**Product**
Illuminated selector switch head for control panels: three positions, springs back to upright.

**Who needs it**
Panel builders. Operators hold it left or right to jog a drive, often in gloves, and must see its state and position at a glance.

**Use**
- 45° each way, to match printed legends; returns within 2° of upright, even with no contact blocks fitted
- At most 0.3 N m to turn with two blocks a side
- Survives 1.5 N m at the end of travel, and 80 N of pull or side push on the grip
- The grip glows as a whole; position readable from 3 m, lit or unlit
- 800,000 operations without service

**Fits into**
- IEC 60947-5-1, size D22: hole 22.3 mm, sometimes with a notch reaching 12.95 mm from the centre; panels 1 to 6 mm; pitch 30 x 50 mm
- Our fixing collar: grips four lugs at the head's rear end, 16 mm behind the panel's front. Lugs are 21.6 mm across and 1.3 mm thick, 30 to 60° either side of a line that rises 15° to the left, seen from the front. Its screw, tightened to 1 N m, clamps the panel and must earth any metal that can be touched
- Our contact blocks: plungers 6.8 mm left and right of the axis, level with the rear end, 5 N per block. The driven side needs 4.0 to 4.6 mm of travel; the idle side may move 0.3 mm
- Our LED block: on the axis, needs an 8 mm opening

**Environment**
- IP66 at the panel front
- -40 to 70 °C

**Size and look**
- At most 30 mm ahead of the panel
- Bright metal look around the grip, to match the range

**Business**
- 100,000 a year
- Factory cost at most €3, assembled
- No wiring or electrical parts in the head

## Design

## What the brief fixes

The 30 mm pitch keeps the bezel under 30 mm, and the shank must pass a 22.3 mm hole. The LED sits on the axis with plungers on both sides, so the mechanism must be a set of rings around a light path. 

Load cases:
- turning against the return and two blocks, 10 N on one side
- 1.5 N m against the end stops
- 80 N pull, or 80 N sideways at the front of the grip
- the collar's clamp. If its screw is M4, 1 N m gives about 1 / (0.2 × 0.004) = 1,250 N

## Choices around a hollow middle

| Question | Chosen | Alternative | Why it loses |
|---|---|---|---|
| Grip | bar | 28 mm round knob | At 0.3 N m and glove friction 0.3 it needs a pinch of 0.3 / (0.3 × 0.028) = 36 N. Fingers 10 mm either side of a bar's axis need 15 N |
| Return | compression spring, keyed ring, V ramps | torsion spring | Saves the ring, but its legs must be hooked in a deep bore, and it doesn't push the handle forward against rattle |
| Body | one zinc casting | turned brass | A 29 mm bar would lose over two thirds of its metal as chips, and still need keyways and tracks. The €3 aim rules it out |
| Body | one zinc casting | plastic with a bright ring | The lugs offer the collar less than 10 mm²; 1,250 N gives over 125 MPa, held for years. Plastic would creep far sooner |
| Moving seal | lip seal | O-ring | Solid rubber squeezed enough to follow side play drags more, against a small return torque |

## Bringing the bar back upright

The rotor carries two V ramps that rise 0.08 mm per degree. The spring presses a ring's two noses into them. The ring is keyed to the body, so a 45° turn drives it back 45 × 0.08 = 3.6 mm.

The spring has 1 mm wire, is 14.8 mm across, and has 2 active coils and 18 mm free length. Its rate is 70,000 × 1⁴ / (8 × 13.8³ × 2) = 1.66 N/mm. Fitted at 10.1 mm it gives 13 N; at full throw, 6.5 mm long, 19 N. Wire stress there is 8 × 19 × 13.8 / π, plus 10% for curvature: about 740 MPa. It swings between about 510 and 740 in every operation, so the wire's fatigue strength over 800,000 of them has yet to be checked.

The ramps turn axial force into torque at 4.58 mm per radian: 0.060 N m at centre and 0.088 at full throw, before friction. The V has no pocket at its ends, so nothing catches the noses at full throw.

## Driving one contact and leaving the other

A cam on the rotor's tail has one lobe with a ramp at each end, and a pusher stands on each side. The first 3.5° are flat, so overshoot on return doesn't trip the other contact. Then the cam rises 0.11 mm per degree: (45 − 3.5) × 0.11 = 4.57 mm. I expect play to take about 0.25 mm under load. The ramp continues about 5° past the stop, so the plunger helps the return from the very end of the throw.

Two blocks add 10 N × 6.3 mm per radian = 0.063 N m, making 0.151 before friction. With grease I estimate 0.24.

## Stops and pull, kept off the contacts

Stop lugs 40° wide on the rotor meet 50° shoulders in the bezel, leaving 180 − 40 − 50 = 90° of travel. At 10.3 mm radius, 1.5 N m puts 73 N on each lug, about 16 MPa. Excess torque at the stops bypasses the cam.

A rib inside the shank carries the spring on its front and the cam on its back, so the spring's force closes through 1.2 mm of metal. A pull runs through two handle arms into the rotor, then through two rotor fingers into the cam. The fingers take 80 + 19 = 99 N, about 18 MPa on their hooks. The rear guide's light tube stands 0.2 mm inside them; the hooks overlap the cam by 0.6 mm, so they can't let go.

## Keeping water out and light in

The handle has no opening on its wet side. Its 22 mm sleeve turns in the lip seal, leaving rotor and pockets dry. The lips grip 0.4 mm. Under a side push the sleeve moves 0.12 (front bearing) + 0.06 (tilt) + 0.05 (handle fit) = 0.23 mm, which leaves 0.17 mm for tolerances and set; whether they still follow at -40 °C is to be tested. They point forward, so a jet presses them tighter. A flat gasket seals the panel and covers the notch.

A 7 mm bore stays clear from LED to handle in every position. White rotor and guide pass the light on, and milky polycarbonate scatters it. The index is an opaque black second shot: print would wear under gloves, and a separate insert could leave a gap.

## Pieces and how they are made

At 100,000 a year, tools pay for themselves on every formed piece, and snaps replace screws.

| Piece | Material | Process and what it asks |
|---|---|---|
| Body | zinc, chrome finish | die casting: parted behind the bezel, 0.9° draft outside, 1.8° in the bore, slides for lugs and windows |
| Handle | PC, milky | injection moulding: cored bar, no parting line on the sleeve |
| Pointer | PC, black | second shot: even 1.1 mm wall, hidden gate |
| Rotor | acetal | injection moulding: groove between ramps and tube for even walls, slides for windows and hooks |
| Centring ring | PA6 | injection moulding: unlike plastic on the acetal ramps |
| Cam | acetal | injection moulding: ramps open along the pull |
| Pusher, 2 | PA6 | injection moulding: gate away from nose and foot |
| Rear guide | PA6-GF30 | injection moulding: low snap strain |
| Return spring | stainless spring steel | coiled, with closed ends |
| Lip seal | NBR, low-temperature grade | compression moulding: parted at the lips' end face |
| Panel gasket | NBR sheet, low-temperature grade | steel-rule die |

## Putting it together from both ends

1. Drop the spring into the body's funnel, then set the ring on it. Its keys reach their keyways while the spring is free.
2. Grease and insert the rotor; a fixture holds it down.
3. Snap the cam on from behind. Unequal dogs allow one position.
4. Load the pushers and snap in the rear guide, which locks the fingers.
5. Press in the lip seal, then snap in the two-shot handle. Unequal drive lugs set it upright.
6. Slide on the gasket.

## Check against the brief

| Target | Verdict |
|---|---|
| Hole, panel | met: shank 21.9 mm, 8 mm long for 7 mm of panel and gasket |
| Pitch, projection | met: bezel 29 mm, 27 mm ahead of the panel |
| Collar, LED, plungers | fit met: lugs as given, 8 mm opening, pusher feet 6.8 mm from the axis; the lugs' hold under the clamp to be tested, since zinc creeps too at 70 °C. The alloy must be chosen for creep at over 125 MPa |
| 45° each way | met by the stops' nominal geometry |
| Return within 2° | to be tested: key play allows 0.6°; friction in cold grease is the risk, and must be worked out against the 0.060 N m at centre |
| Plunger travel | to be tested: 4.57 mm less play, about 4.3; idle side stays on the flat |
| 0.3 N m to turn | to be tested: estimate 0.24 |
| 1.5 N m | to be tested: stops at 16 MPa; drive lugs carry 94 N each, about 38 MPa in bending. Acetal yields near 40 at 70 °C, so the narrower lug and its pocket must be wider |
| 80 N pull | to be tested: contact pressure is 18 MPa at the fingers' hooks and 23 at the handle's barbs, and the offset hooks also bend the fingers and the handle's arms, which no tube backs. Both need a bending sum for 70 °C |
| 80 N side push | to be tested: one barb may see 80 × 16.5 / 14.7 = 90 N, about 52 MPa, a weak spot: hot acetal yields sooner. The 4 mm barbs and their windows must be widened; the arms have 7 mm |
| IP66, -40 to 70 °C, life | to be tested; both seals are of a low-temperature nitrile, since common grades stiffen before -40 °C |
| Glow, reading at 3 m | glow and reading to be tested, lit and unlit. White on milky has too little contrast to rely on at 3 m, so the index is moulded in opaque black PC, at the cost of a little glow beside it. Its 3 mm width spans 3 / 3,000 rad there, or 3.4 minutes of arc; a normal eye resolves about 1 |
| Metal look, earthing | look met; earth path through the plating to be tested |
| No wiring or electrical parts | met |
| €3 | not costed; served by one casting, snaps and no adjustment. Prices for the pieces and the assembly time must be added up before release |

Trade-offs I accept:
- The knob rocks about 1° in its short bearings.
- The pushers lie loose until blocks are fitted.
- Nothing engages the panel's notch, so only the clamp stops the head turning in its hole. Its hold against 1.5 N m stays open until tested on a settled gasket.
- A worn head is replaced whole.

design.py (build123d, millimetres) builds the pieces and their assembly, and ends with product, the parts list, where each made piece names the folder of its shop programs. Its other words: bodies: what moves as one, the first standing still; joins: how the copies of a body hold; joints: a tree, each at 0 in the pose drawn; stops: copies that meet at the end of a range; followers: pushed along until they touch; springs: their two ends; order: each copy with the way it comes from, and how far; show: about six seconds of the product at work; stands: false if it is held, hung or bolted down; mounted: what a wall, door or bench holds; part_of: the larger machine; yearly: how many are made in a year; spec: the ratings, loads, sizes and flows of such a product; turn: leaves its place by turning.

FILE: design.py
"""Illuminated selector switch head, 22 mm, three positions, spring return to centre.

The handle turns a hollow rotor. A cam on its tail drives one of two pushers onto a contact block,
and a sprung ring in its V ramps brings it back. The LED block behind shines through the middle.
The lip seal runs on a sleeve of the handle, so the rotor and the hollows of the bar lie on its dry side.
Ramps, keys, cam, pushers and seal lips run in silicone grease. The fixing collar's screw clamps the head to the panel and earths it.

The pieces are built about the z axis: front toward +z, pointer toward +y, z = 0 at the back of the bezel.
Names that end in _R are radii, in _Z places along the axis, in _W widths.
"""
from math import radians, tan

from build123d import *


THROW = 45  # degrees each way
DRAFT, DIE_DRAFT, CORE_DRAFT = 0.6, 0.9, 1.8  # plastics and guideways, zinc outside, zinc inside
PLAY, FIT = 0.1, 0.05  # a side: between pieces that slide, and between pieces that locate or drive each other
BARB, BARB_L, SNAP_PLAY = 0.45, 1.3, 0.15  # snap hooks, and how far they pass their catches

# Body
BEZEL_R, BEZEL_Z, RIM_R, RIM_Z = 14.5, 10, 13.2, 10.5
SHANK_R, SHANK_Z = 10.95, -8  # IEC 60947-5-1 D22: hole 22.3, panels 1 to 6 thick
NECK_R, END_Z = 10.3, -17
LUG_R, LUG_Z, LUG_FROM, LUG_W = 10.8, -15.7, 5.5, 3.8  # four latch lugs for the fixing collar
TOOTH_W, TOOTH_Z = 0.9, -14.5  # at the square end of each lug
NOTCH_W, NOTCH_ANGLE = 4.6, 165
SEAT_R, SEAT_Z = 13, 6.1  # seat of the lip seal
JOURNAL_R, FLOOR_Z, STOP_Z = 11.4, 1.6, 4.7  # front bearing and stop shoulders
BORE_R, RIB_R, RIB_Z, RIB_BACK_Z = 9.4, 6.15, -7.2, -8.4  # spring pocket and rear bearing
NEST_R, NEST_Z = 7.6, -5.5  # funnel that centres the spring's foot
KEYWAY_R, KEYWAY_W, KEYWAY_Z = 10.2, 2.8, -7.7  # for the centring ring, through the stop shoulders
CAM_BORE_R, TRACK_R, TRACK_W, ARM_TRACK_W = 8.3, 9.35, 3.2, 3.6  # tracks for pushers and guide arms
RECESS_R, RECESS_Z, CATCH_Z, CATCH_W = 9.55, -15.8, -9.8, 3  # for the rear guide

# Handle and pointer
DISC_R, DISC_FLAT_R, FACE_Z, DISC_Z, EDGE_Z = SEAT_R - 0.35, 10.6, 9.5, 11.5, 10.7
ROOT_Z, TIP_Z, CROWN_R = RIM_Z + 0.5, 26, 52
ROOT_Y, ROOT_END_W, ROOT_WAIST_W = 14.4, 8.4, 5.7  # the bar's plan at its root
TIP_Y, TIP_END_W, TIP_WAIST_W = 13.2, 6.8, 5  # and at its front
TIP_SHIFT = 0.8  # the pointing end is steeper than the tail
GRIP_CORNER, GRIP_EDGE, GRIP_BLEND = 1.7, 0.5, 0.6
POCKET_Y, POCKET_L, MIDDLE_W, POCKET_DRAFT, ROOF = 7.5, 4.6, 2.8, 1.2, 2.7  # cores of the bar
POCKETS = ((90, 2.8), (270, 3.6))  # angle and width: unequal, so the handle goes on one way only
SLEEVE_R, SLEEVE_Z, LEAD_IN, LEAD_IN_L = 11, 6.1, 0.5, 1.4  # seal track, with a 20 degree lead-in for the lip
HUB_R, HUB_Z, HUB_TAPER_Z, LIGHT_R = 5.1, SLEEVE_Z - 0.2, 3.9, 3.5  # thick roots of the snap arms
ARM_R, ARM_W, ARM_GAP, ARM_Z, BARB_W = 4.6, 7, 4.7, 0, 4  # snap arms
PAD_W, PAD_H = 2.4, 1.9  # flat under the tail, where the gate is trimmed
POINTER_W, POINTER_Y, POINTER_T = 3, 5, 1.1

# Rotor
ROTOR_R, MOUTH_R = 9.9, 6.3  # its face, and the mouth of the light bore
TUBE_R, TAIL_BORE_R = RIB_R - PLAY, 4.5
COLLAR_R, COLLAR_Z, STOP_ARC, FLOAT = JOURNAL_R - 0.15, SEAT_Z - 0.2, 40, 0.2
VEE_R, VEE_OUT_R, VEE_Z, VEE_ARC, VEE_RATE = 7.4, 9.1, 8.3, 51, 0.08  # return ramps, rate in mm a degree
DRIVE_Y, DRIVE_L, DRIVE_H, CRUSH = 8, 3, 2.5, 0.02  # lugs in the bar's pockets, with crush ribs
WINDOW_W, WINDOW_H, WINDOW_Z = BARB_W + 3 * PLAY, BARB_L + 3 * PLAY, ARM_Z + SNAP_PLAY  # for the handle's barbs
FINGER_W, FINGER_R, FINGER_BARB, FINGER_ROOT_Z, TAIL_Z, SLOT_W = 4.6, 5.5, 0.65, -2.8, -11, 6.8  # they hold the cam
DOGS, DOG_Z = ((0, 3), (180, 4.4)), -9.3  # angle and width: they drive the cam, which goes on one way only

# Centring ring (nylon, to slide on the acetal rotor) and spring: 1.66 N/mm, 13 N at rest, 19 N at full throw
RING_R, RING_Z, SPRING_Z, SKIRT_Z, TIP_ARC = 9, 4, 2.9, -1.5, 1.5
KEY_R, KEY_T, KEY_Z, KEY_POINT = KEYWAY_R - 0.25, 1.5, -3.8, 0.6  # the keys reach their keyways while the spring is still free
SPRING_D, SPRING_WIRE, SPRING_COILS, SPRING_FREE = 14.8, 1, 2, 18
RING_LIFT = THROW * VEE_RATE

# Cam, pushers and rear guide
CAM_R, CAM_Z, LOBE_R, LOBE_H, DWELL, CAM_RATE = 7.7, -9.5, 6.3, 5.1, 3.5, 0.11  # the flat on top is never reached: the plunger helps the return
STROKE, PUSHER_TRAVEL = 4.3, 4.9  # the cam lifts 4.57, of which the play takes 0.25 under load
PUSHER_W, STEM_IN_R, STEM_R, STEM_LEAD = 2.9, 5.5, 8.05, 0.35
GUIDE_BORE_R, BOSS_Z, BOSS_W, TAB_R = 4, CAM_Z - LOBE_H - 0.2, 5.5, 9.9
LOCK_R, LOCK_Z = TAIL_BORE_R - 2 * PLAY, -8.8  # tube behind the rotor's fingers: they can't unhook once it is in
GUIDE_ARM_R, GUIDE_ARM_T = 9.05, 1

# Seals
LIP_GRIP, LIP_T, LIP_Z, LIP_BEVEL, HEEL_T, HEEL_GAP = 0.4, 0.8, FACE_Z - 0.5, 0.3, 0.9, 0.3
GASKET_D, GASKET_BORE, GASKET_T = 27.7, 21.4, 1

UNDER, ABOVE = (Align.CENTER, Align.CENTER, Align.MAX), (Align.CENTER, Align.CENTER, Align.MIN)


def lean(height, angle=DRAFT):
    return abs(height) * tan(radians(angle))


def radial(angle):
    return Plane.XZ.rotated((0, 0, angle))


def section(*corners, plane=Plane.XZ):
    """An outline through (r, z) corners; a third number rounds that corner."""
    with BuildSketch(plane) as outline:
        Polygon(*[corner[:2] for corner in corners], align=None)
        for r, z, radius in (corner for corner in corners if len(corner) == 3):
            fillet(outline.vertices().sort_by_distance((r, z, 0))[0], radius)
    return outline.sketch


def ramp(inner, outer, base, start, end):
    """A helical ramp that stands on z = base and runs from one (angle, z) to another."""
    steps = [[a + (b - a) * k / 4 for a, b in zip(start, end)] for k in range(5)]
    with BuildPart() as wedge:
        loft([section((inner, base), (outer, base), (outer, z), (inner, z), plane=radial(angle)) for angle, z in steps])
    return wedge.part


def blade(r, length, width, corner, start, end, angle=DRAFT):
    """A rounded bar at radius r that narrows by its draft from z = start to z = end."""
    with BuildPart() as bar:
        for z, less in ((start, 0), (end, 2 * lean(end - start, angle))):
            with BuildSketch(Plane.XY.offset(z)), Locations((r, 0)):
                RectangleRounded(length - less, width - less, corner)
        loft(ruled=True)
    return bar.part


def make_body():
    with BuildPart() as body:
        # Neck, shank and bezel, then the stepped bore from front to rear
        revolve(section(
            (NECK_R, END_Z), (NECK_R + lean(END_Z - SHANK_Z, DIE_DRAFT), SHANK_Z - 0.4),
            (SHANK_R - lean(SHANK_Z, DIE_DRAFT), SHANK_Z), (SHANK_R, 0, 0.3),
            (BEZEL_R, 0), (BEZEL_R - lean(BEZEL_Z, DIE_DRAFT), BEZEL_Z, 0.2), (RIM_R, RIM_Z),
            (SEAT_R, RIM_Z, 0.1), (SEAT_R - lean(RIM_Z - SEAT_Z, CORE_DRAFT), SEAT_Z, 0.3),
            (JOURNAL_R, SEAT_Z), (JOURNAL_R - lean(SEAT_Z - FLOOR_Z, CORE_DRAFT), FLOOR_Z, 0.3),
            (BORE_R, FLOOR_Z), (BORE_R - lean(FLOOR_Z - NEST_Z, CORE_DRAFT), NEST_Z),
            (NEST_R + 0.05, RIB_Z + 0.7), (NEST_R, RIB_Z, 0.15),
            (RIB_R, RIB_Z), (RIB_R, RIB_BACK_Z),
            (CAM_BORE_R - lean(END_Z - RIB_BACK_Z, CORE_DRAFT), RIB_BACK_Z), (CAM_BORE_R, END_Z)))
        # Shoulders that end the throw
        arc = 180 - 2 * THROW - STOP_ARC
        for middle in (90, 270):
            revolve(section((BORE_R, FLOOR_Z), (JOURNAL_R, FLOOR_Z), (JOURNAL_R, STOP_Z), (BORE_R + 0.1, STOP_Z),
                            plane=radial(middle - arc / 2)), revolution_arc=arc)
        # Latch lugs, a pair beside each of two notches, with a tooth and a lead-in for the collar
        for width, z in ((LUG_W, LUG_Z), (TOOTH_W, TOOTH_Z)):
            with BuildSketch(Plane.XY.offset(END_Z)):
                with PolarLocations(LUG_FROM + width / 2, 2, NOTCH_ANGLE + 90):
                    Rectangle(width, 2 * LUG_R)
                Circle(LUG_R, mode=Mode.INTERSECT)
                Circle(NECK_R - 0.2, mode=Mode.SUBTRACT)
            extrude(amount=z - END_Z)
        revolve(section((LUG_R - 0.3, END_Z), (LUG_R + 0.3, END_Z), (LUG_R + 0.3, END_Z + 0.6)), mode=Mode.SUBTRACT)
        # Seats for the guide's ears, and notches, in the rear rim
        with BuildSketch(Plane.XY.offset(END_Z)):
            Circle(RECESS_R)
            Rectangle(2 * RECESS_R, BOSS_W + 2 * PLAY, mode=Mode.INTERSECT)
            Rectangle(ARM_TRACK_W, 2 * TRACK_R)
            with PolarLocations(RECESS_R, 4, NOTCH_ANGLE):
                Rectangle(5, NOTCH_W)
        extrude(amount=RECESS_Z - END_Z, mode=Mode.SUBTRACT)
        # Keyways, tracks, and windows for the guide's barbs
        with PolarLocations(0, 2, 90):
            add(blade(KEYWAY_R - 1.5, 3, KEYWAY_W, 0.2, STOP_Z, KEYWAY_Z), mode=Mode.SUBTRACT)
            add(blade(TRACK_R - 1.25, 2.5, ARM_TRACK_W, 0.2, RECESS_Z, RIB_BACK_Z, CORE_DRAFT), mode=Mode.SUBTRACT)
        with PolarLocations(0, 2):
            add(blade(TRACK_R - 1.25, 2.5, TRACK_W, 0.2, RECESS_Z, RIB_BACK_Z), mode=Mode.SUBTRACT)
        with Locations((0, 0, CATCH_Z - SNAP_PLAY)), PolarLocations(NECK_R, 2, 90):
            Box(3, CATCH_W, BARB_L + SNAP_PLAY, align=ABOVE, mode=Mode.SUBTRACT)
    return body.part


def grip_outline(half, end_w, waist_w):
    """The bar's plan: round ends and hollow flanks."""
    x = end_w / 2
    y = (half**2 - x**2) ** 0.5
    with BuildSketch() as plan:
        with BuildLine():
            mirror(ThreePointArc((-x, y), (0, half), (x, y)), Plane.XZ)
            mirror(ThreePointArc((x, y), (waist_w / 2, 0), (x, -y)), Plane.YZ)
        make_face()
        fillet(plan.vertices(), GRIP_CORNER)
    return plan.sketch


def crown(depth=0):
    """All that lies more than depth under the bar's curved front."""
    with BuildPart() as drum:
        with BuildSketch(Plane.YZ), Locations((TIP_SHIFT, TIP_Z - CROWN_R)):
            Circle(CROWN_R - depth)
        extrude(amount=BEZEL_R, both=True)
    return drum.part


def grip():
    with BuildPart() as bar:
        loft([Pos(0, 0, ROOT_Z) * grip_outline(ROOT_Y, ROOT_END_W, ROOT_WAIST_W),
              Pos(0, TIP_SHIFT, TIP_Z + 0.5) * grip_outline(TIP_Y, TIP_END_W, TIP_WAIST_W)], ruled=True)
        add(crown(), mode=Mode.INTERSECT)
        fillet(bar.faces().sort_by(Axis.Z)[-1].edges(), GRIP_EDGE)
    return bar.part


def grip_cores():
    """Three pockets: the middle one lets the light in; the outer two take the rotor's lugs."""
    with BuildPart() as cores:
        add(blade(0, MIDDLE_W, 2 * LIGHT_R - 0.8, 0.8, FACE_Z, TIP_Z, POCKET_DRAFT))
        for angle, width in POCKETS:
            add(Rot(0, 0, angle) * blade(POCKET_Y, POCKET_L, width, 0.8, FACE_Z, TIP_Z, POCKET_DRAFT))
        add(crown(ROOF), mode=Mode.INTERSECT)
    return cores.part


def pointer_room():
    """The pointer's place in the bar: over the front and down the end."""
    root_y, tip_y, top_z = ROOT_Y - POINTER_T, TIP_Y + TIP_SHIFT - POINTER_T, TIP_Z + 1
    with BuildPart() as bed:
        extrude(section((0, 0), (root_y, 0), (root_y, ROOT_Z), (tip_y, TIP_Z), (0, TIP_Z), plane=Plane.YZ), POINTER_W, both=True)
        add(crown(POINTER_T), mode=Mode.INTERSECT)
    with BuildPart() as room:
        for z in (top_z, RIM_Z):
            with BuildSketch(Plane.XY.offset(z)):
                SlotCenterPoint((0, ROOT_Y), (0, POINTER_Y), POINTER_W - 2 * lean(top_z - z))
        loft(ruled=True)
        add(bed.part, mode=Mode.SUBTRACT)
    return room.part


def make_handle():
    end_z, blend_r, socket_r = ARM_Z - BARB_L, DISC_R - 0.9, ROTOR_R + FIT
    blend_z = DISC_Z - (DISC_Z - EDGE_Z) * (blend_r - DISC_FLAT_R) / (DISC_R - DISC_FLAT_R)
    mouth_r = LIGHT_R + lean(FACE_Z - end_z)
    with BuildPart() as handle:
        # Two barbs, on curved arms that thicken toward a flared root
        revolve(section((mouth_r, ARM_Z), (ARM_R + BARB, ARM_Z), (ARM_R + BARB, ARM_Z - 0.3), (ARM_R - 0.1, end_z), (mouth_r, end_z)))
        Box(2 * DISC_R, BARB_W, 2 * HUB_Z, mode=Mode.INTERSECT)
        revolve(section((LIGHT_R, FACE_Z), (HUB_R + 0.6, FACE_Z), (HUB_R, FACE_Z - 0.7, 1), (HUB_R - lean(FACE_Z - HUB_Z), HUB_Z),
                        (ARM_R, HUB_TAPER_Z, 3), (ARM_R - 0.1, end_z), (mouth_r, end_z)))
        add(blade(0, ARM_GAP, 2 * DISC_R, 0.2, end_z, FACE_Z), mode=Mode.SUBTRACT)
        add(blade(0, 2 * DISC_R, ARM_W, 0.2, FACE_Z, end_z), mode=Mode.INTERSECT)
        # Disc, and the sleeve that sits on the rotor and turns in the lip seal
        revolve(section((0, FACE_Z), (socket_r, FACE_Z), (socket_r + lean(FACE_Z - SLEEVE_Z), SLEEVE_Z), (SLEEVE_R - LEAD_IN, SLEEVE_Z),
                        (SLEEVE_R - lean(FACE_Z - SLEEVE_Z), SLEEVE_Z + LEAD_IN_L, 2), (SLEEVE_R, FACE_Z, 0.25), (blend_r, FACE_Z),
                        (blend_r, blend_z), (DISC_FLAT_R, DISC_Z), (0, DISC_Z), plane=Plane.YZ))
        # Bar, blended into the disc and cored from behind
        add(grip())
        fillet(handle.edges().filter_by(GeomType.BSPLINE).filter_by_position(Axis.Z, blend_z + 0.01, DISC_Z + 0.01), GRIP_BLEND)
        add(grip_cores(), mode=Mode.SUBTRACT)
        # Edge of the disc, with the bar's feet on it; pad for the gate and groove for the pointer
        revolve(section((blend_r, FACE_Z), (DISC_R, FACE_Z), (DISC_R, EDGE_Z), (blend_r, blend_z), plane=Plane.YZ))
        with BuildSketch(Plane.XY.offset(ROOT_Z)):
            add(grip_outline(ROOT_Y, ROOT_END_W, ROOT_WAIST_W))
            Circle(DISC_R, mode=Mode.INTERSECT)
            Circle(SLEEVE_R, mode=Mode.SUBTRACT)
        extrude(amount=RIM_Z - ROOT_Z)
        with Locations((0, 0.5 - ROOT_Y, ROOT_Z)):
            Box(PAD_W, 1, PAD_H, align=ABOVE)
        add(pointer_room(), mode=Mode.SUBTRACT)
    return handle.part


def make_pointer():
    """The index that the position is read by: opaque black, so that it stands out on the handle, lit or unlit, and fused to it as a second shot."""
    with BuildPart() as pointer:
        add(pointer_room())
        add(grip(), mode=Mode.INTERSECT)
    return pointer.part


def rotor_bore():
    """The light bore: it flares at the front and takes the handle's arms."""
    hub_r = HUB_R + PLAY
    with BuildPart() as bore:
        revolve(section((0, TAIL_Z), (TAIL_BORE_R, TAIL_Z), (TAIL_BORE_R + lean(HUB_TAPER_Z - TAIL_Z), HUB_TAPER_Z - 0.2),
                        (hub_r - lean(FACE_Z - HUB_Z), HUB_Z - 0.2), (hub_r, FACE_Z - 1.1), (MOUTH_R, FACE_Z), (0, FACE_Z)))
    return bore.part


def vee_ramps():
    """Two V ramps, with no pocket at their ends."""
    wall = (VEE_R - 0.1, VEE_OUT_R + 0.1, VEE_Z + 0.5)
    with BuildPart() as ramps:
        for middle in (90, 270):
            for way in (1, -1):
                crest = (middle + way * VEE_ARC, VEE_Z - VEE_ARC * VEE_RATE)
                add(ramp(*wall, (middle - way, VEE_Z + VEE_RATE), crest))
                add(ramp(*wall, crest, (crest[0] + way * 8, VEE_Z + 0.1)))
    return ramps.part


def dogs(play=0):
    """The plan of the two dogs on the rotor's tail."""
    with BuildSketch() as plan:
        for angle, width in DOGS:
            with PolarLocations(CAM_R / 2, 1, angle):
                Rectangle(CAM_R, width + 2 * play)
        Circle(TUBE_R + play, mode=Mode.INTERSECT)
    return plan.sketch


def make_rotor():
    collar_back, lug_z, end_z = STOP_Z + FLOAT + PLAY, FLOOR_Z + FLOAT, RIB_BACK_Z + SNAP_PLAY
    barb_r, root_r, neck_r = FINGER_R + FINGER_BARB, TUBE_R + lean(FINGER_ROOT_Z - RIB_Z), TUBE_R + lean(VEE_Z - 0.7 - RIB_Z)
    with BuildPart() as fingers:
        revolve(section((0, FINGER_ROOT_Z), (root_r, FINGER_ROOT_Z), (FINGER_R, FINGER_ROOT_Z - 0.7, 1), (FINGER_R, CAM_Z),
                        (barb_r, CAM_Z), (barb_r, CAM_Z - 0.3), (FINGER_R - 0.2, TAIL_Z), (0, TAIL_Z)))
        Box(FINGER_W, 2 * ROTOR_R, -TAIL_Z, align=UNDER, mode=Mode.INTERSECT)
    with BuildPart() as tail:
        extrude(Pos(0, 0, DOG_Z) * dogs(), end_z - DOG_Z)
        revolve(section((TUBE_R - 0.4, DOG_Z - PLAY), (TUBE_R + PLAY, DOG_Z - PLAY), (TUBE_R + PLAY, DOG_Z + 0.4)), mode=Mode.SUBTRACT)
    with BuildPart() as rotor:
        # Face, rim and bearing collar
        revolve(section((0, VEE_Z), (VEE_OUT_R, VEE_Z), (VEE_OUT_R + 0.05, collar_back), (COLLAR_R, collar_back), (COLLAR_R, COLLAR_Z),
                        (ROTOR_R + lean(FACE_Z - COLLAR_Z), COLLAR_Z, 0.15), (ROTOR_R, FACE_Z, 0.3), (0, FACE_Z)))
        # Ramps on the rim, with a groove between them and the tube
        add(vee_ramps())
        revolve(section((0, 0), (VEE_R + lean(VEE_Z), 0), (VEE_R, VEE_Z), (0, VEE_Z)), mode=Mode.SUBTRACT)
        revolve(section((0, end_z), (TUBE_R, end_z), (TUBE_R, RIB_Z), (neck_r, VEE_Z - 0.7), (neck_r + 0.7, VEE_Z), (0, VEE_Z)))
        # Two dogs drive the cam; between them two fingers in a slot snap behind it
        add(tail.part)
        with Locations((0, 0, FINGER_ROOT_Z)):
            Box(SLOT_W, 2 * VEE_R, -TAIL_Z, align=UNDER, mode=Mode.SUBTRACT)
        add(fingers.part)
        add(rotor_bore(), mode=Mode.SUBTRACT)
        # Stop lugs
        for middle in (0, 180):
            revolve(section((VEE_OUT_R + 0.15, collar_back), (COLLAR_R - 0.1, collar_back), (COLLAR_R - 0.15, lug_z, 0.3),
                            (VEE_OUT_R + 0.2, lug_z), plane=radial(middle - STOP_ARC / 2)), revolution_arc=STOP_ARC)
        # Lugs that the bar drives, with crush ribs and a lead-in
        for angle, width in POCKETS:
            with PolarLocations(0, 1, angle):
                add(blade(DRIVE_Y, DRIVE_L, width - 2 * PLAY, 0.6, FACE_Z, FACE_Z + DRIVE_H, POCKET_DRAFT))
                add(blade(DRIVE_Y, 1, width + 2 * CRUSH, 0.4, FACE_Z, FACE_Z + DRIVE_H - 0.6, POCKET_DRAFT))
        chamfer(rotor.faces().group_by(Axis.Z)[-1].edges(), 0.4)
        # Windows for the handle's barbs
        with Locations((0, 0, WINDOW_Z)):
            Box(2 * VEE_R, WINDOW_W, WINDOW_H, align=UNDER, mode=Mode.SUBTRACT)
    return rotor.part


def make_centring_ring():
    nose_r, cup_r, bore_r = VEE_R + 0.25, SPRING_D / 2 + 0.25, TUBE_R + 0.3
    tip_z, key_x = VEE_Z - TIP_ARC * VEE_RATE, KEYWAY_W / 2 - PLAY
    foot_x, point_x = 1 + lean(tip_z - RING_Z, 30), key_x - lean(RING_Z - KEY_Z)
    with BuildPart() as keys:
        revolve(section((KEY_R - KEY_T, RING_Z), (KEY_R, RING_Z), (KEY_R - lean(RING_Z - KEY_Z), KEY_Z), (KEY_R - KEY_T + 0.1, KEY_Z)))
        extrude(section((-key_x, RING_Z), (-point_x, KEY_Z + KEY_POINT), (KEY_POINT - point_x, KEY_Z), (point_x - KEY_POINT, KEY_Z),
                        (point_x, KEY_Z + KEY_POINT), (key_x, RING_Z)), KEYWAY_R, both=True, mode=Mode.INTERSECT)
    with BuildPart() as ring:
        # Two noses, whose helical flanks lie face to face on the ramps
        revolve(section((nose_r - lean(tip_z - RING_Z), RING_Z), (RING_R, RING_Z), (RING_R - 0.1, tip_z), (nose_r, tip_z)))
        extrude(section((-foot_x, RING_Z), (foot_x, RING_Z), (1, tip_z), (-1, tip_z)), ROTOR_R, both=True, mode=Mode.INTERSECT)
        add(vee_ramps(), mode=Mode.SUBTRACT)
        # Cup round the spring, and two long, pointed keys
        revolve(section((bore_r, SPRING_Z), (cup_r, SPRING_Z, 0.2), (cup_r + lean(SPRING_Z - SKIRT_Z), SKIRT_Z),
                        (RING_R - lean(RING_Z - SKIRT_Z), SKIRT_Z), (RING_R, RING_Z), (bore_r, RING_Z)))
        add(keys.part)
    return ring.part


def make_return_spring():
    with BuildPart() as spring:
        with BuildSketch():
            Circle(SPRING_D / 2)
            Circle(SPRING_D / 2 - SPRING_WIRE, mode=Mode.SUBTRACT)
        extrude(amount=SPRING_Z - RIB_Z)
    return spring.part


def make_cam():
    top_z, foot = CAM_Z - LOBE_H, DWELL + TIP_ARC
    with BuildPart() as cam:
        # One lobe, with a ramp toward each pusher that runs on past the end of the throw
        revolve(section((LOBE_R, CAM_Z), (CAM_R, CAM_Z), (CAM_R - lean(LOBE_H), top_z), (LOBE_R + lean(LOBE_H), top_z),
                        plane=radial(180 + foot)), revolution_arc=180 - 2 * foot)
        for pusher, way in ((180, 1), (360, -1)):
            start = (pusher, CAM_Z + foot * CAM_RATE)
            end = (pusher + way * (LOBE_H / CAM_RATE + 2 * foot), top_z - foot * CAM_RATE)
            add(ramp(LOBE_R - 1, CAM_R + 1, top_z - 1, start, end), mode=Mode.SUBTRACT)
        # Thrust plate, notched for the rotor's fingers and dogs
        with BuildSketch(Plane.XY.offset(CAM_Z)):
            Circle(CAM_R)
        extrude(amount=RIB_BACK_Z - CAM_Z)
        with BuildSketch(Plane.XY.offset(CAM_Z)):
            Circle(FINGER_R + FIT)
            Rectangle(FINGER_W + 4 * PLAY, 2 * CAM_R, mode=Mode.INTERSECT)
            Circle(TAIL_BORE_R + PLAY)
            add(dogs(FIT))
        extrude(amount=RIB_BACK_Z - CAM_Z, mode=Mode.SUBTRACT)
    return cam.part


def make_pusher():
    tongue_r, front_z, back_z, flank_arc = TRACK_R - 0.35, RIB_BACK_Z - 0.4, RECESS_Z + PUSHER_TRAVEL, 20
    with BuildPart() as pusher:
        # Stem: deep, so that the cam's side load falls between its slot and its tongue
        extrude(section((LOBE_R, CAM_Z), (STEM_R, CAM_Z), (STEM_R, END_Z), (STEM_IN_R, END_Z), (STEM_IN_R, TAIL_Z - 0.5)),
                PUSHER_W / 2, both=True)
        chamfer(pusher.faces().sort_by(Axis.Z)[0].edges(), STEM_LEAD)
        # Nose: its helical flanks lie face to face on the cam's ramps
        for way in (1, -1):
            add(ramp(STEM_IN_R - 1, tongue_r, CAM_Z + 1, (0, CAM_Z + TIP_ARC * CAM_RATE),
                     (way * flank_arc, CAM_Z - (flank_arc - TIP_ARC) * CAM_RATE)), mode=Mode.SUBTRACT)
        # Tongue: it takes the side load in the body's track and keeps the pusher captive
        extrude(section((STEM_R, front_z), (tongue_r, front_z), (tongue_r, back_z), (STEM_R, back_z)), PUSHER_W / 2, both=True)
    return pusher.part


def make_rear_guide():
    arm_r, tip_z = GUIDE_ARM_R + lean(CATCH_Z - RECESS_Z), CATCH_Z + BARB_L - PLAY
    slot_r, slot_l, slot_w = (STEM_IN_R + STEM_R) / 2, STEM_R - STEM_IN_R + 2 * PLAY, PUSHER_W + 2 * PLAY
    with BuildPart() as arm:
        extrude(section((GUIDE_ARM_R - GUIDE_ARM_T, RECESS_Z), (GUIDE_ARM_R, RECESS_Z), (arm_r, CATCH_Z), (arm_r + BARB, CATCH_Z),
                        (arm_r + BARB, CATCH_Z + 0.2), (arm_r - 0.1, tip_z), (arm_r - 0.75, tip_z)), CATCH_W, both=True)
        add(blade(GUIDE_ARM_R, 4, CATCH_W + PLAY, 0.2, RECESS_Z, tip_z, CORE_DRAFT), mode=Mode.INTERSECT)
    with BuildPart() as guide:
        # Flange with four ears, keyed by two tabs in the notches of the rim
        with BuildSketch(Plane.XY.offset(END_Z)):
            Circle(RECESS_R - PLAY)
            Rectangle(2 * RECESS_R, BOSS_W, mode=Mode.INTERSECT)
            Rectangle(CATCH_W + PLAY, 2 * GUIDE_ARM_R)
            Circle(CAM_BORE_R - 2 * PLAY)
            with PolarLocations(TAB_R - 1.5, 2, NOTCH_ANGLE):
                RectangleRounded(3, NOTCH_W - 2 * PLAY, 0.3)
            Circle(TAB_R, mode=Mode.INTERSECT)
        extrude(amount=RECESS_Z - END_Z)
        # Bosses, and slots with a lead-in for the pushers
        with BuildSketch(Plane.XY.offset(RECESS_Z)):
            Circle(CAM_BORE_R - 2 * PLAY)
            Rectangle(2 * CAM_BORE_R, BOSS_W, mode=Mode.INTERSECT)
        extrude(amount=BOSS_Z - RECESS_Z)
        with BuildSketch(Plane.XY.offset(END_Z)), PolarLocations(slot_r, 2):
            Rectangle(slot_l, slot_w)
        extrude(amount=BOSS_Z - END_Z, mode=Mode.SUBTRACT)
        with BuildSketch(Plane.XY.offset(BOSS_Z)), PolarLocations(slot_r, 2):
            Rectangle(slot_l + 2 * STEM_LEAD, slot_w + 2 * STEM_LEAD)
        extrude(amount=-STEM_LEAD, taper=45, mode=Mode.SUBTRACT)
        # Light tube, which locks the rotor's fingers; its mouth takes the LED
        revolve(section((0, RECESS_Z), (GUIDE_BORE_R + 1, RECESS_Z), (GUIDE_BORE_R + 0.95, BOSS_Z + 1), (LOCK_R + 0.03, TAIL_Z - 0.6),
                        (LOCK_R, LOCK_Z - 0.5), (LOCK_R - 0.2, LOCK_Z), (0, LOCK_Z)))
        revolve(section((0, END_Z), (GUIDE_BORE_R, END_Z), (GUIDE_BORE_R - 0.03, BOSS_Z + 0.5), (LIGHT_R + 0.04, TAIL_Z - 1),
                        (LIGHT_R, LOCK_Z), (0, LOCK_Z)), mode=Mode.SUBTRACT)
        # Two snap arms
        with PolarLocations(0, 2, 90):
            add(arm.part)
    return guide.part


def make_lip_seal():
    """A U cup, drawn free. Its heel stands clear, so that only the lips grip (3 N); they point forward, and a water jet presses them tighter."""
    inner, outer, groove_z = SLEEVE_R - LIP_GRIP, SEAT_R + LIP_GRIP, SEAT_Z + HEEL_T
    middle = (inner + outer) / 2
    with BuildPart() as seal:
        revolve(section((SLEEVE_R + HEEL_GAP, SEAT_Z), (SEAT_R - HEEL_GAP, SEAT_Z), (SEAT_R - HEEL_GAP / 2, groove_z),
                        (outer, LIP_Z - 0.4), (outer, LIP_Z), (outer - LIP_T, LIP_Z),
                        (middle + 0.2, groove_z, 0.15), (middle - 0.2, groove_z, 0.15),
                        (inner + LIP_T, LIP_Z), (inner + LIP_BEVEL, LIP_Z), (inner, LIP_Z - 0.4), (SLEEVE_R + HEEL_GAP / 3, groove_z)))
    return seal.part


def make_panel_gasket():
    with BuildPart() as gasket:
        with BuildSketch():
            Circle(GASKET_D / 2)
            Circle(GASKET_BORE / 2, mode=Mode.SUBTRACT)
        extrude(amount=GASKET_T)
    return gasket.part


HEAD = Location((0, 0, BEZEL_R), (90, 0, 0))  # the axis lies level and the pointer stands up

if __name__ == "__main__":
    pusher = make_pusher()
    assembly = Compound(children=[
        HEAD * make_body(),  # Body-1
        HEAD * make_handle(),  # Handle-1
        HEAD * make_pointer(),  # Pointer-1
        HEAD * make_rotor(),  # Rotor-1
        HEAD * make_centring_ring(),  # Centring ring-1
        HEAD * Pos(0, 0, RIB_Z) * make_return_spring(),  # Return spring-1
        HEAD * make_cam(),  # Cam-1
        *[HEAD * Rot(0, 0, angle) * pusher for angle in (0, 180)],  # Pusher
        HEAD * make_rear_guide(),  # Rear guide-1
        HEAD * make_lip_seal(),  # Lip seal-1
        HEAD * Pos(0, 0, -GASKET_T) * make_panel_gasket(),  # Panel gasket-1
    ])


def on_axis(z):
    return [0, -z, BEZEL_R]


FRONT, REAR = [0, -1, 0], [0, 1, 0]

product = {
    "name": "Illuminated selector switch head, 22 mm, three positions, spring return",
    "yearly": 100000,
    "part_of": "illuminated selector switch (fixing collar, LED block and contact blocks)",
    "stands": False,
    "mounted": ["Body-1"],
    "pieces": {
        "Body": {"folder": "body", "material": "zinc", "finish": "chrome"},
        "Handle": {"folder": "handle", "material": "PC", "finish": "clear"},  # a milky, light-diffusing grade
        "Pointer": {"folder": "pointer", "material": "PC", "finish": "black plastic"},
        "Rotor": {"folder": "rotor", "material": "acetal (POM)", "finish": "white plastic"},
        "Centring ring": {"folder": "centring_ring", "material": "PA6", "finish": "white plastic"},
        "Return spring": {"folder": "return_spring", "material": "stainless spring steel 301", "finish": "stainless steel"},
        "Cam": {"folder": "cam", "material": "acetal (POM)", "finish": "white plastic"},
        "Pusher": {"folder": "pusher", "material": "PA6", "finish": "black plastic"},
        "Rear guide": {"folder": "rear_guide", "material": "PA6-GF30", "finish": "white plastic"},
        "Lip seal": {"folder": "lip_seal", "material": "rubber NBR", "finish": "grey rubber"},  # a low-temperature grade
        "Panel gasket": {"folder": "panel_gasket", "material": "rubber NBR", "finish": "black rubber"},  # a low-temperature grade
    },
    "bodies": {
        "frame": ["Body-1", "Rear guide-1", "Lip seal-1", "Panel gasket-1", "Return spring-1"],
        "knob": ["Handle-1", "Pointer-1", "Rotor-1", "Cam-1"],
        "ring": ["Centring ring-1"],
        "right pusher": ["Pusher-1"],
        "left pusher": ["Pusher-2"],
    },
    "joins": [
        ["Handle-1", "Rotor-1", "snap"],
        ["Pointer-1", "Handle-1", "overmould"],
        ["Cam-1", "Rotor-1", "snap"],
        ["Rear guide-1", "Body-1", "snap"],
        ["Lip seal-1", "Body-1", "press"],
        ["Panel gasket-1", "Body-1", "press"],  # only stretched over the shank until the panel clamps it
    ],
    "joints": [
        {"name": "turn", "type": "hinge", "on": "frame", "moves": "knob", "at": on_axis(0), "axis": FRONT, "range": [-THROW, THROW]},
        {"name": "lift", "type": "slide", "on": "frame", "moves": "ring", "at": on_axis(0), "axis": REAR, "range": [0, RING_LIFT]},
        *[{"name": f"{side} push", "type": "slide", "on": "frame", "moves": f"{side} pusher", "axis": REAR,
           "at": [way * CAM_R, -RECESS_Z, BEZEL_R], "range": [0, PUSHER_TRAVEL]} for side, way in (("right", 1), ("left", -1))],
    ],
    "stops": [{"joint": "turn", "at": at, "between": ["Rotor-1", "Body-1"]} for at in (-THROW, THROW)],
    "followers": [
        {"joint": "lift", "between": ["Centring ring-1", "Rotor-1"], "toward": -1},
        # The pushers have no spring in the head: they lie loose until the contact blocks' plungers press them on the cam
        {"joint": "right push", "between": ["Pusher-1", "Cam-1"], "toward": -1},
        {"joint": "left push", "between": ["Pusher-2", "Cam-1"], "toward": -1},
    ],
    "springs": [{"copy": "Return spring-1", "from": ["frame", on_axis(RIB_Z)], "to": ["ring", on_axis(SPRING_Z)]}],
    "order": [
        {"put": ["Body-1"]},
        {"put": ["Return spring-1"], "from": FRONT, "travel": 25},
        {"put": ["Centring ring-1"], "from": FRONT, "travel": 20},
        {"put": ["Rotor-1"], "from": FRONT, "travel": 25},  # a fixture holds it down against the spring until the cam is on
        {"put": ["Cam-1"], "from": REAR, "travel": 15},
        {"put": ["Pusher-1", "Pusher-2"], "from": REAR, "travel": 15},
        {"put": ["Rear guide-1"], "from": REAR, "travel": 15},
        {"put": ["Lip seal-1"], "from": FRONT, "travel": 10},
        {"group": "handle", "steps": [{"put": ["Handle-1"]}, {"put": ["Pointer-1"], "from": FRONT, "travel": 20}]},
        {"put": ["@handle"], "from": FRONT, "travel": 15},
        {"put": ["Panel gasket-1"], "from": REAR, "travel": 20},
    ],
    "show": [
        {"move": {"turn": -THROW}, "seconds": 2},
        {"move": {"turn": 0}, "seconds": 0.8},
        {"move": {"turn": THROW}, "seconds": 2},
        {"move": {"turn": 0}, "seconds": 0.8},
    ],
    "spec": {
        "size": [2 * BEZEL_R, TIP_Z - END_Z, 2 * BEZEL_R],
        "grams": 37,
        "ip": 66,
        "mates": [["Body-1", "22 device"]],
        "work": [{"drive": "turn", "by": "finger", "out": f"{side} push", "travel": STROKE, "newtons": 10} for side in ("right", "left")],
        "loads": [{"joint": "turn", "newton_metres": 1.5}],  # against the stops
    },
}
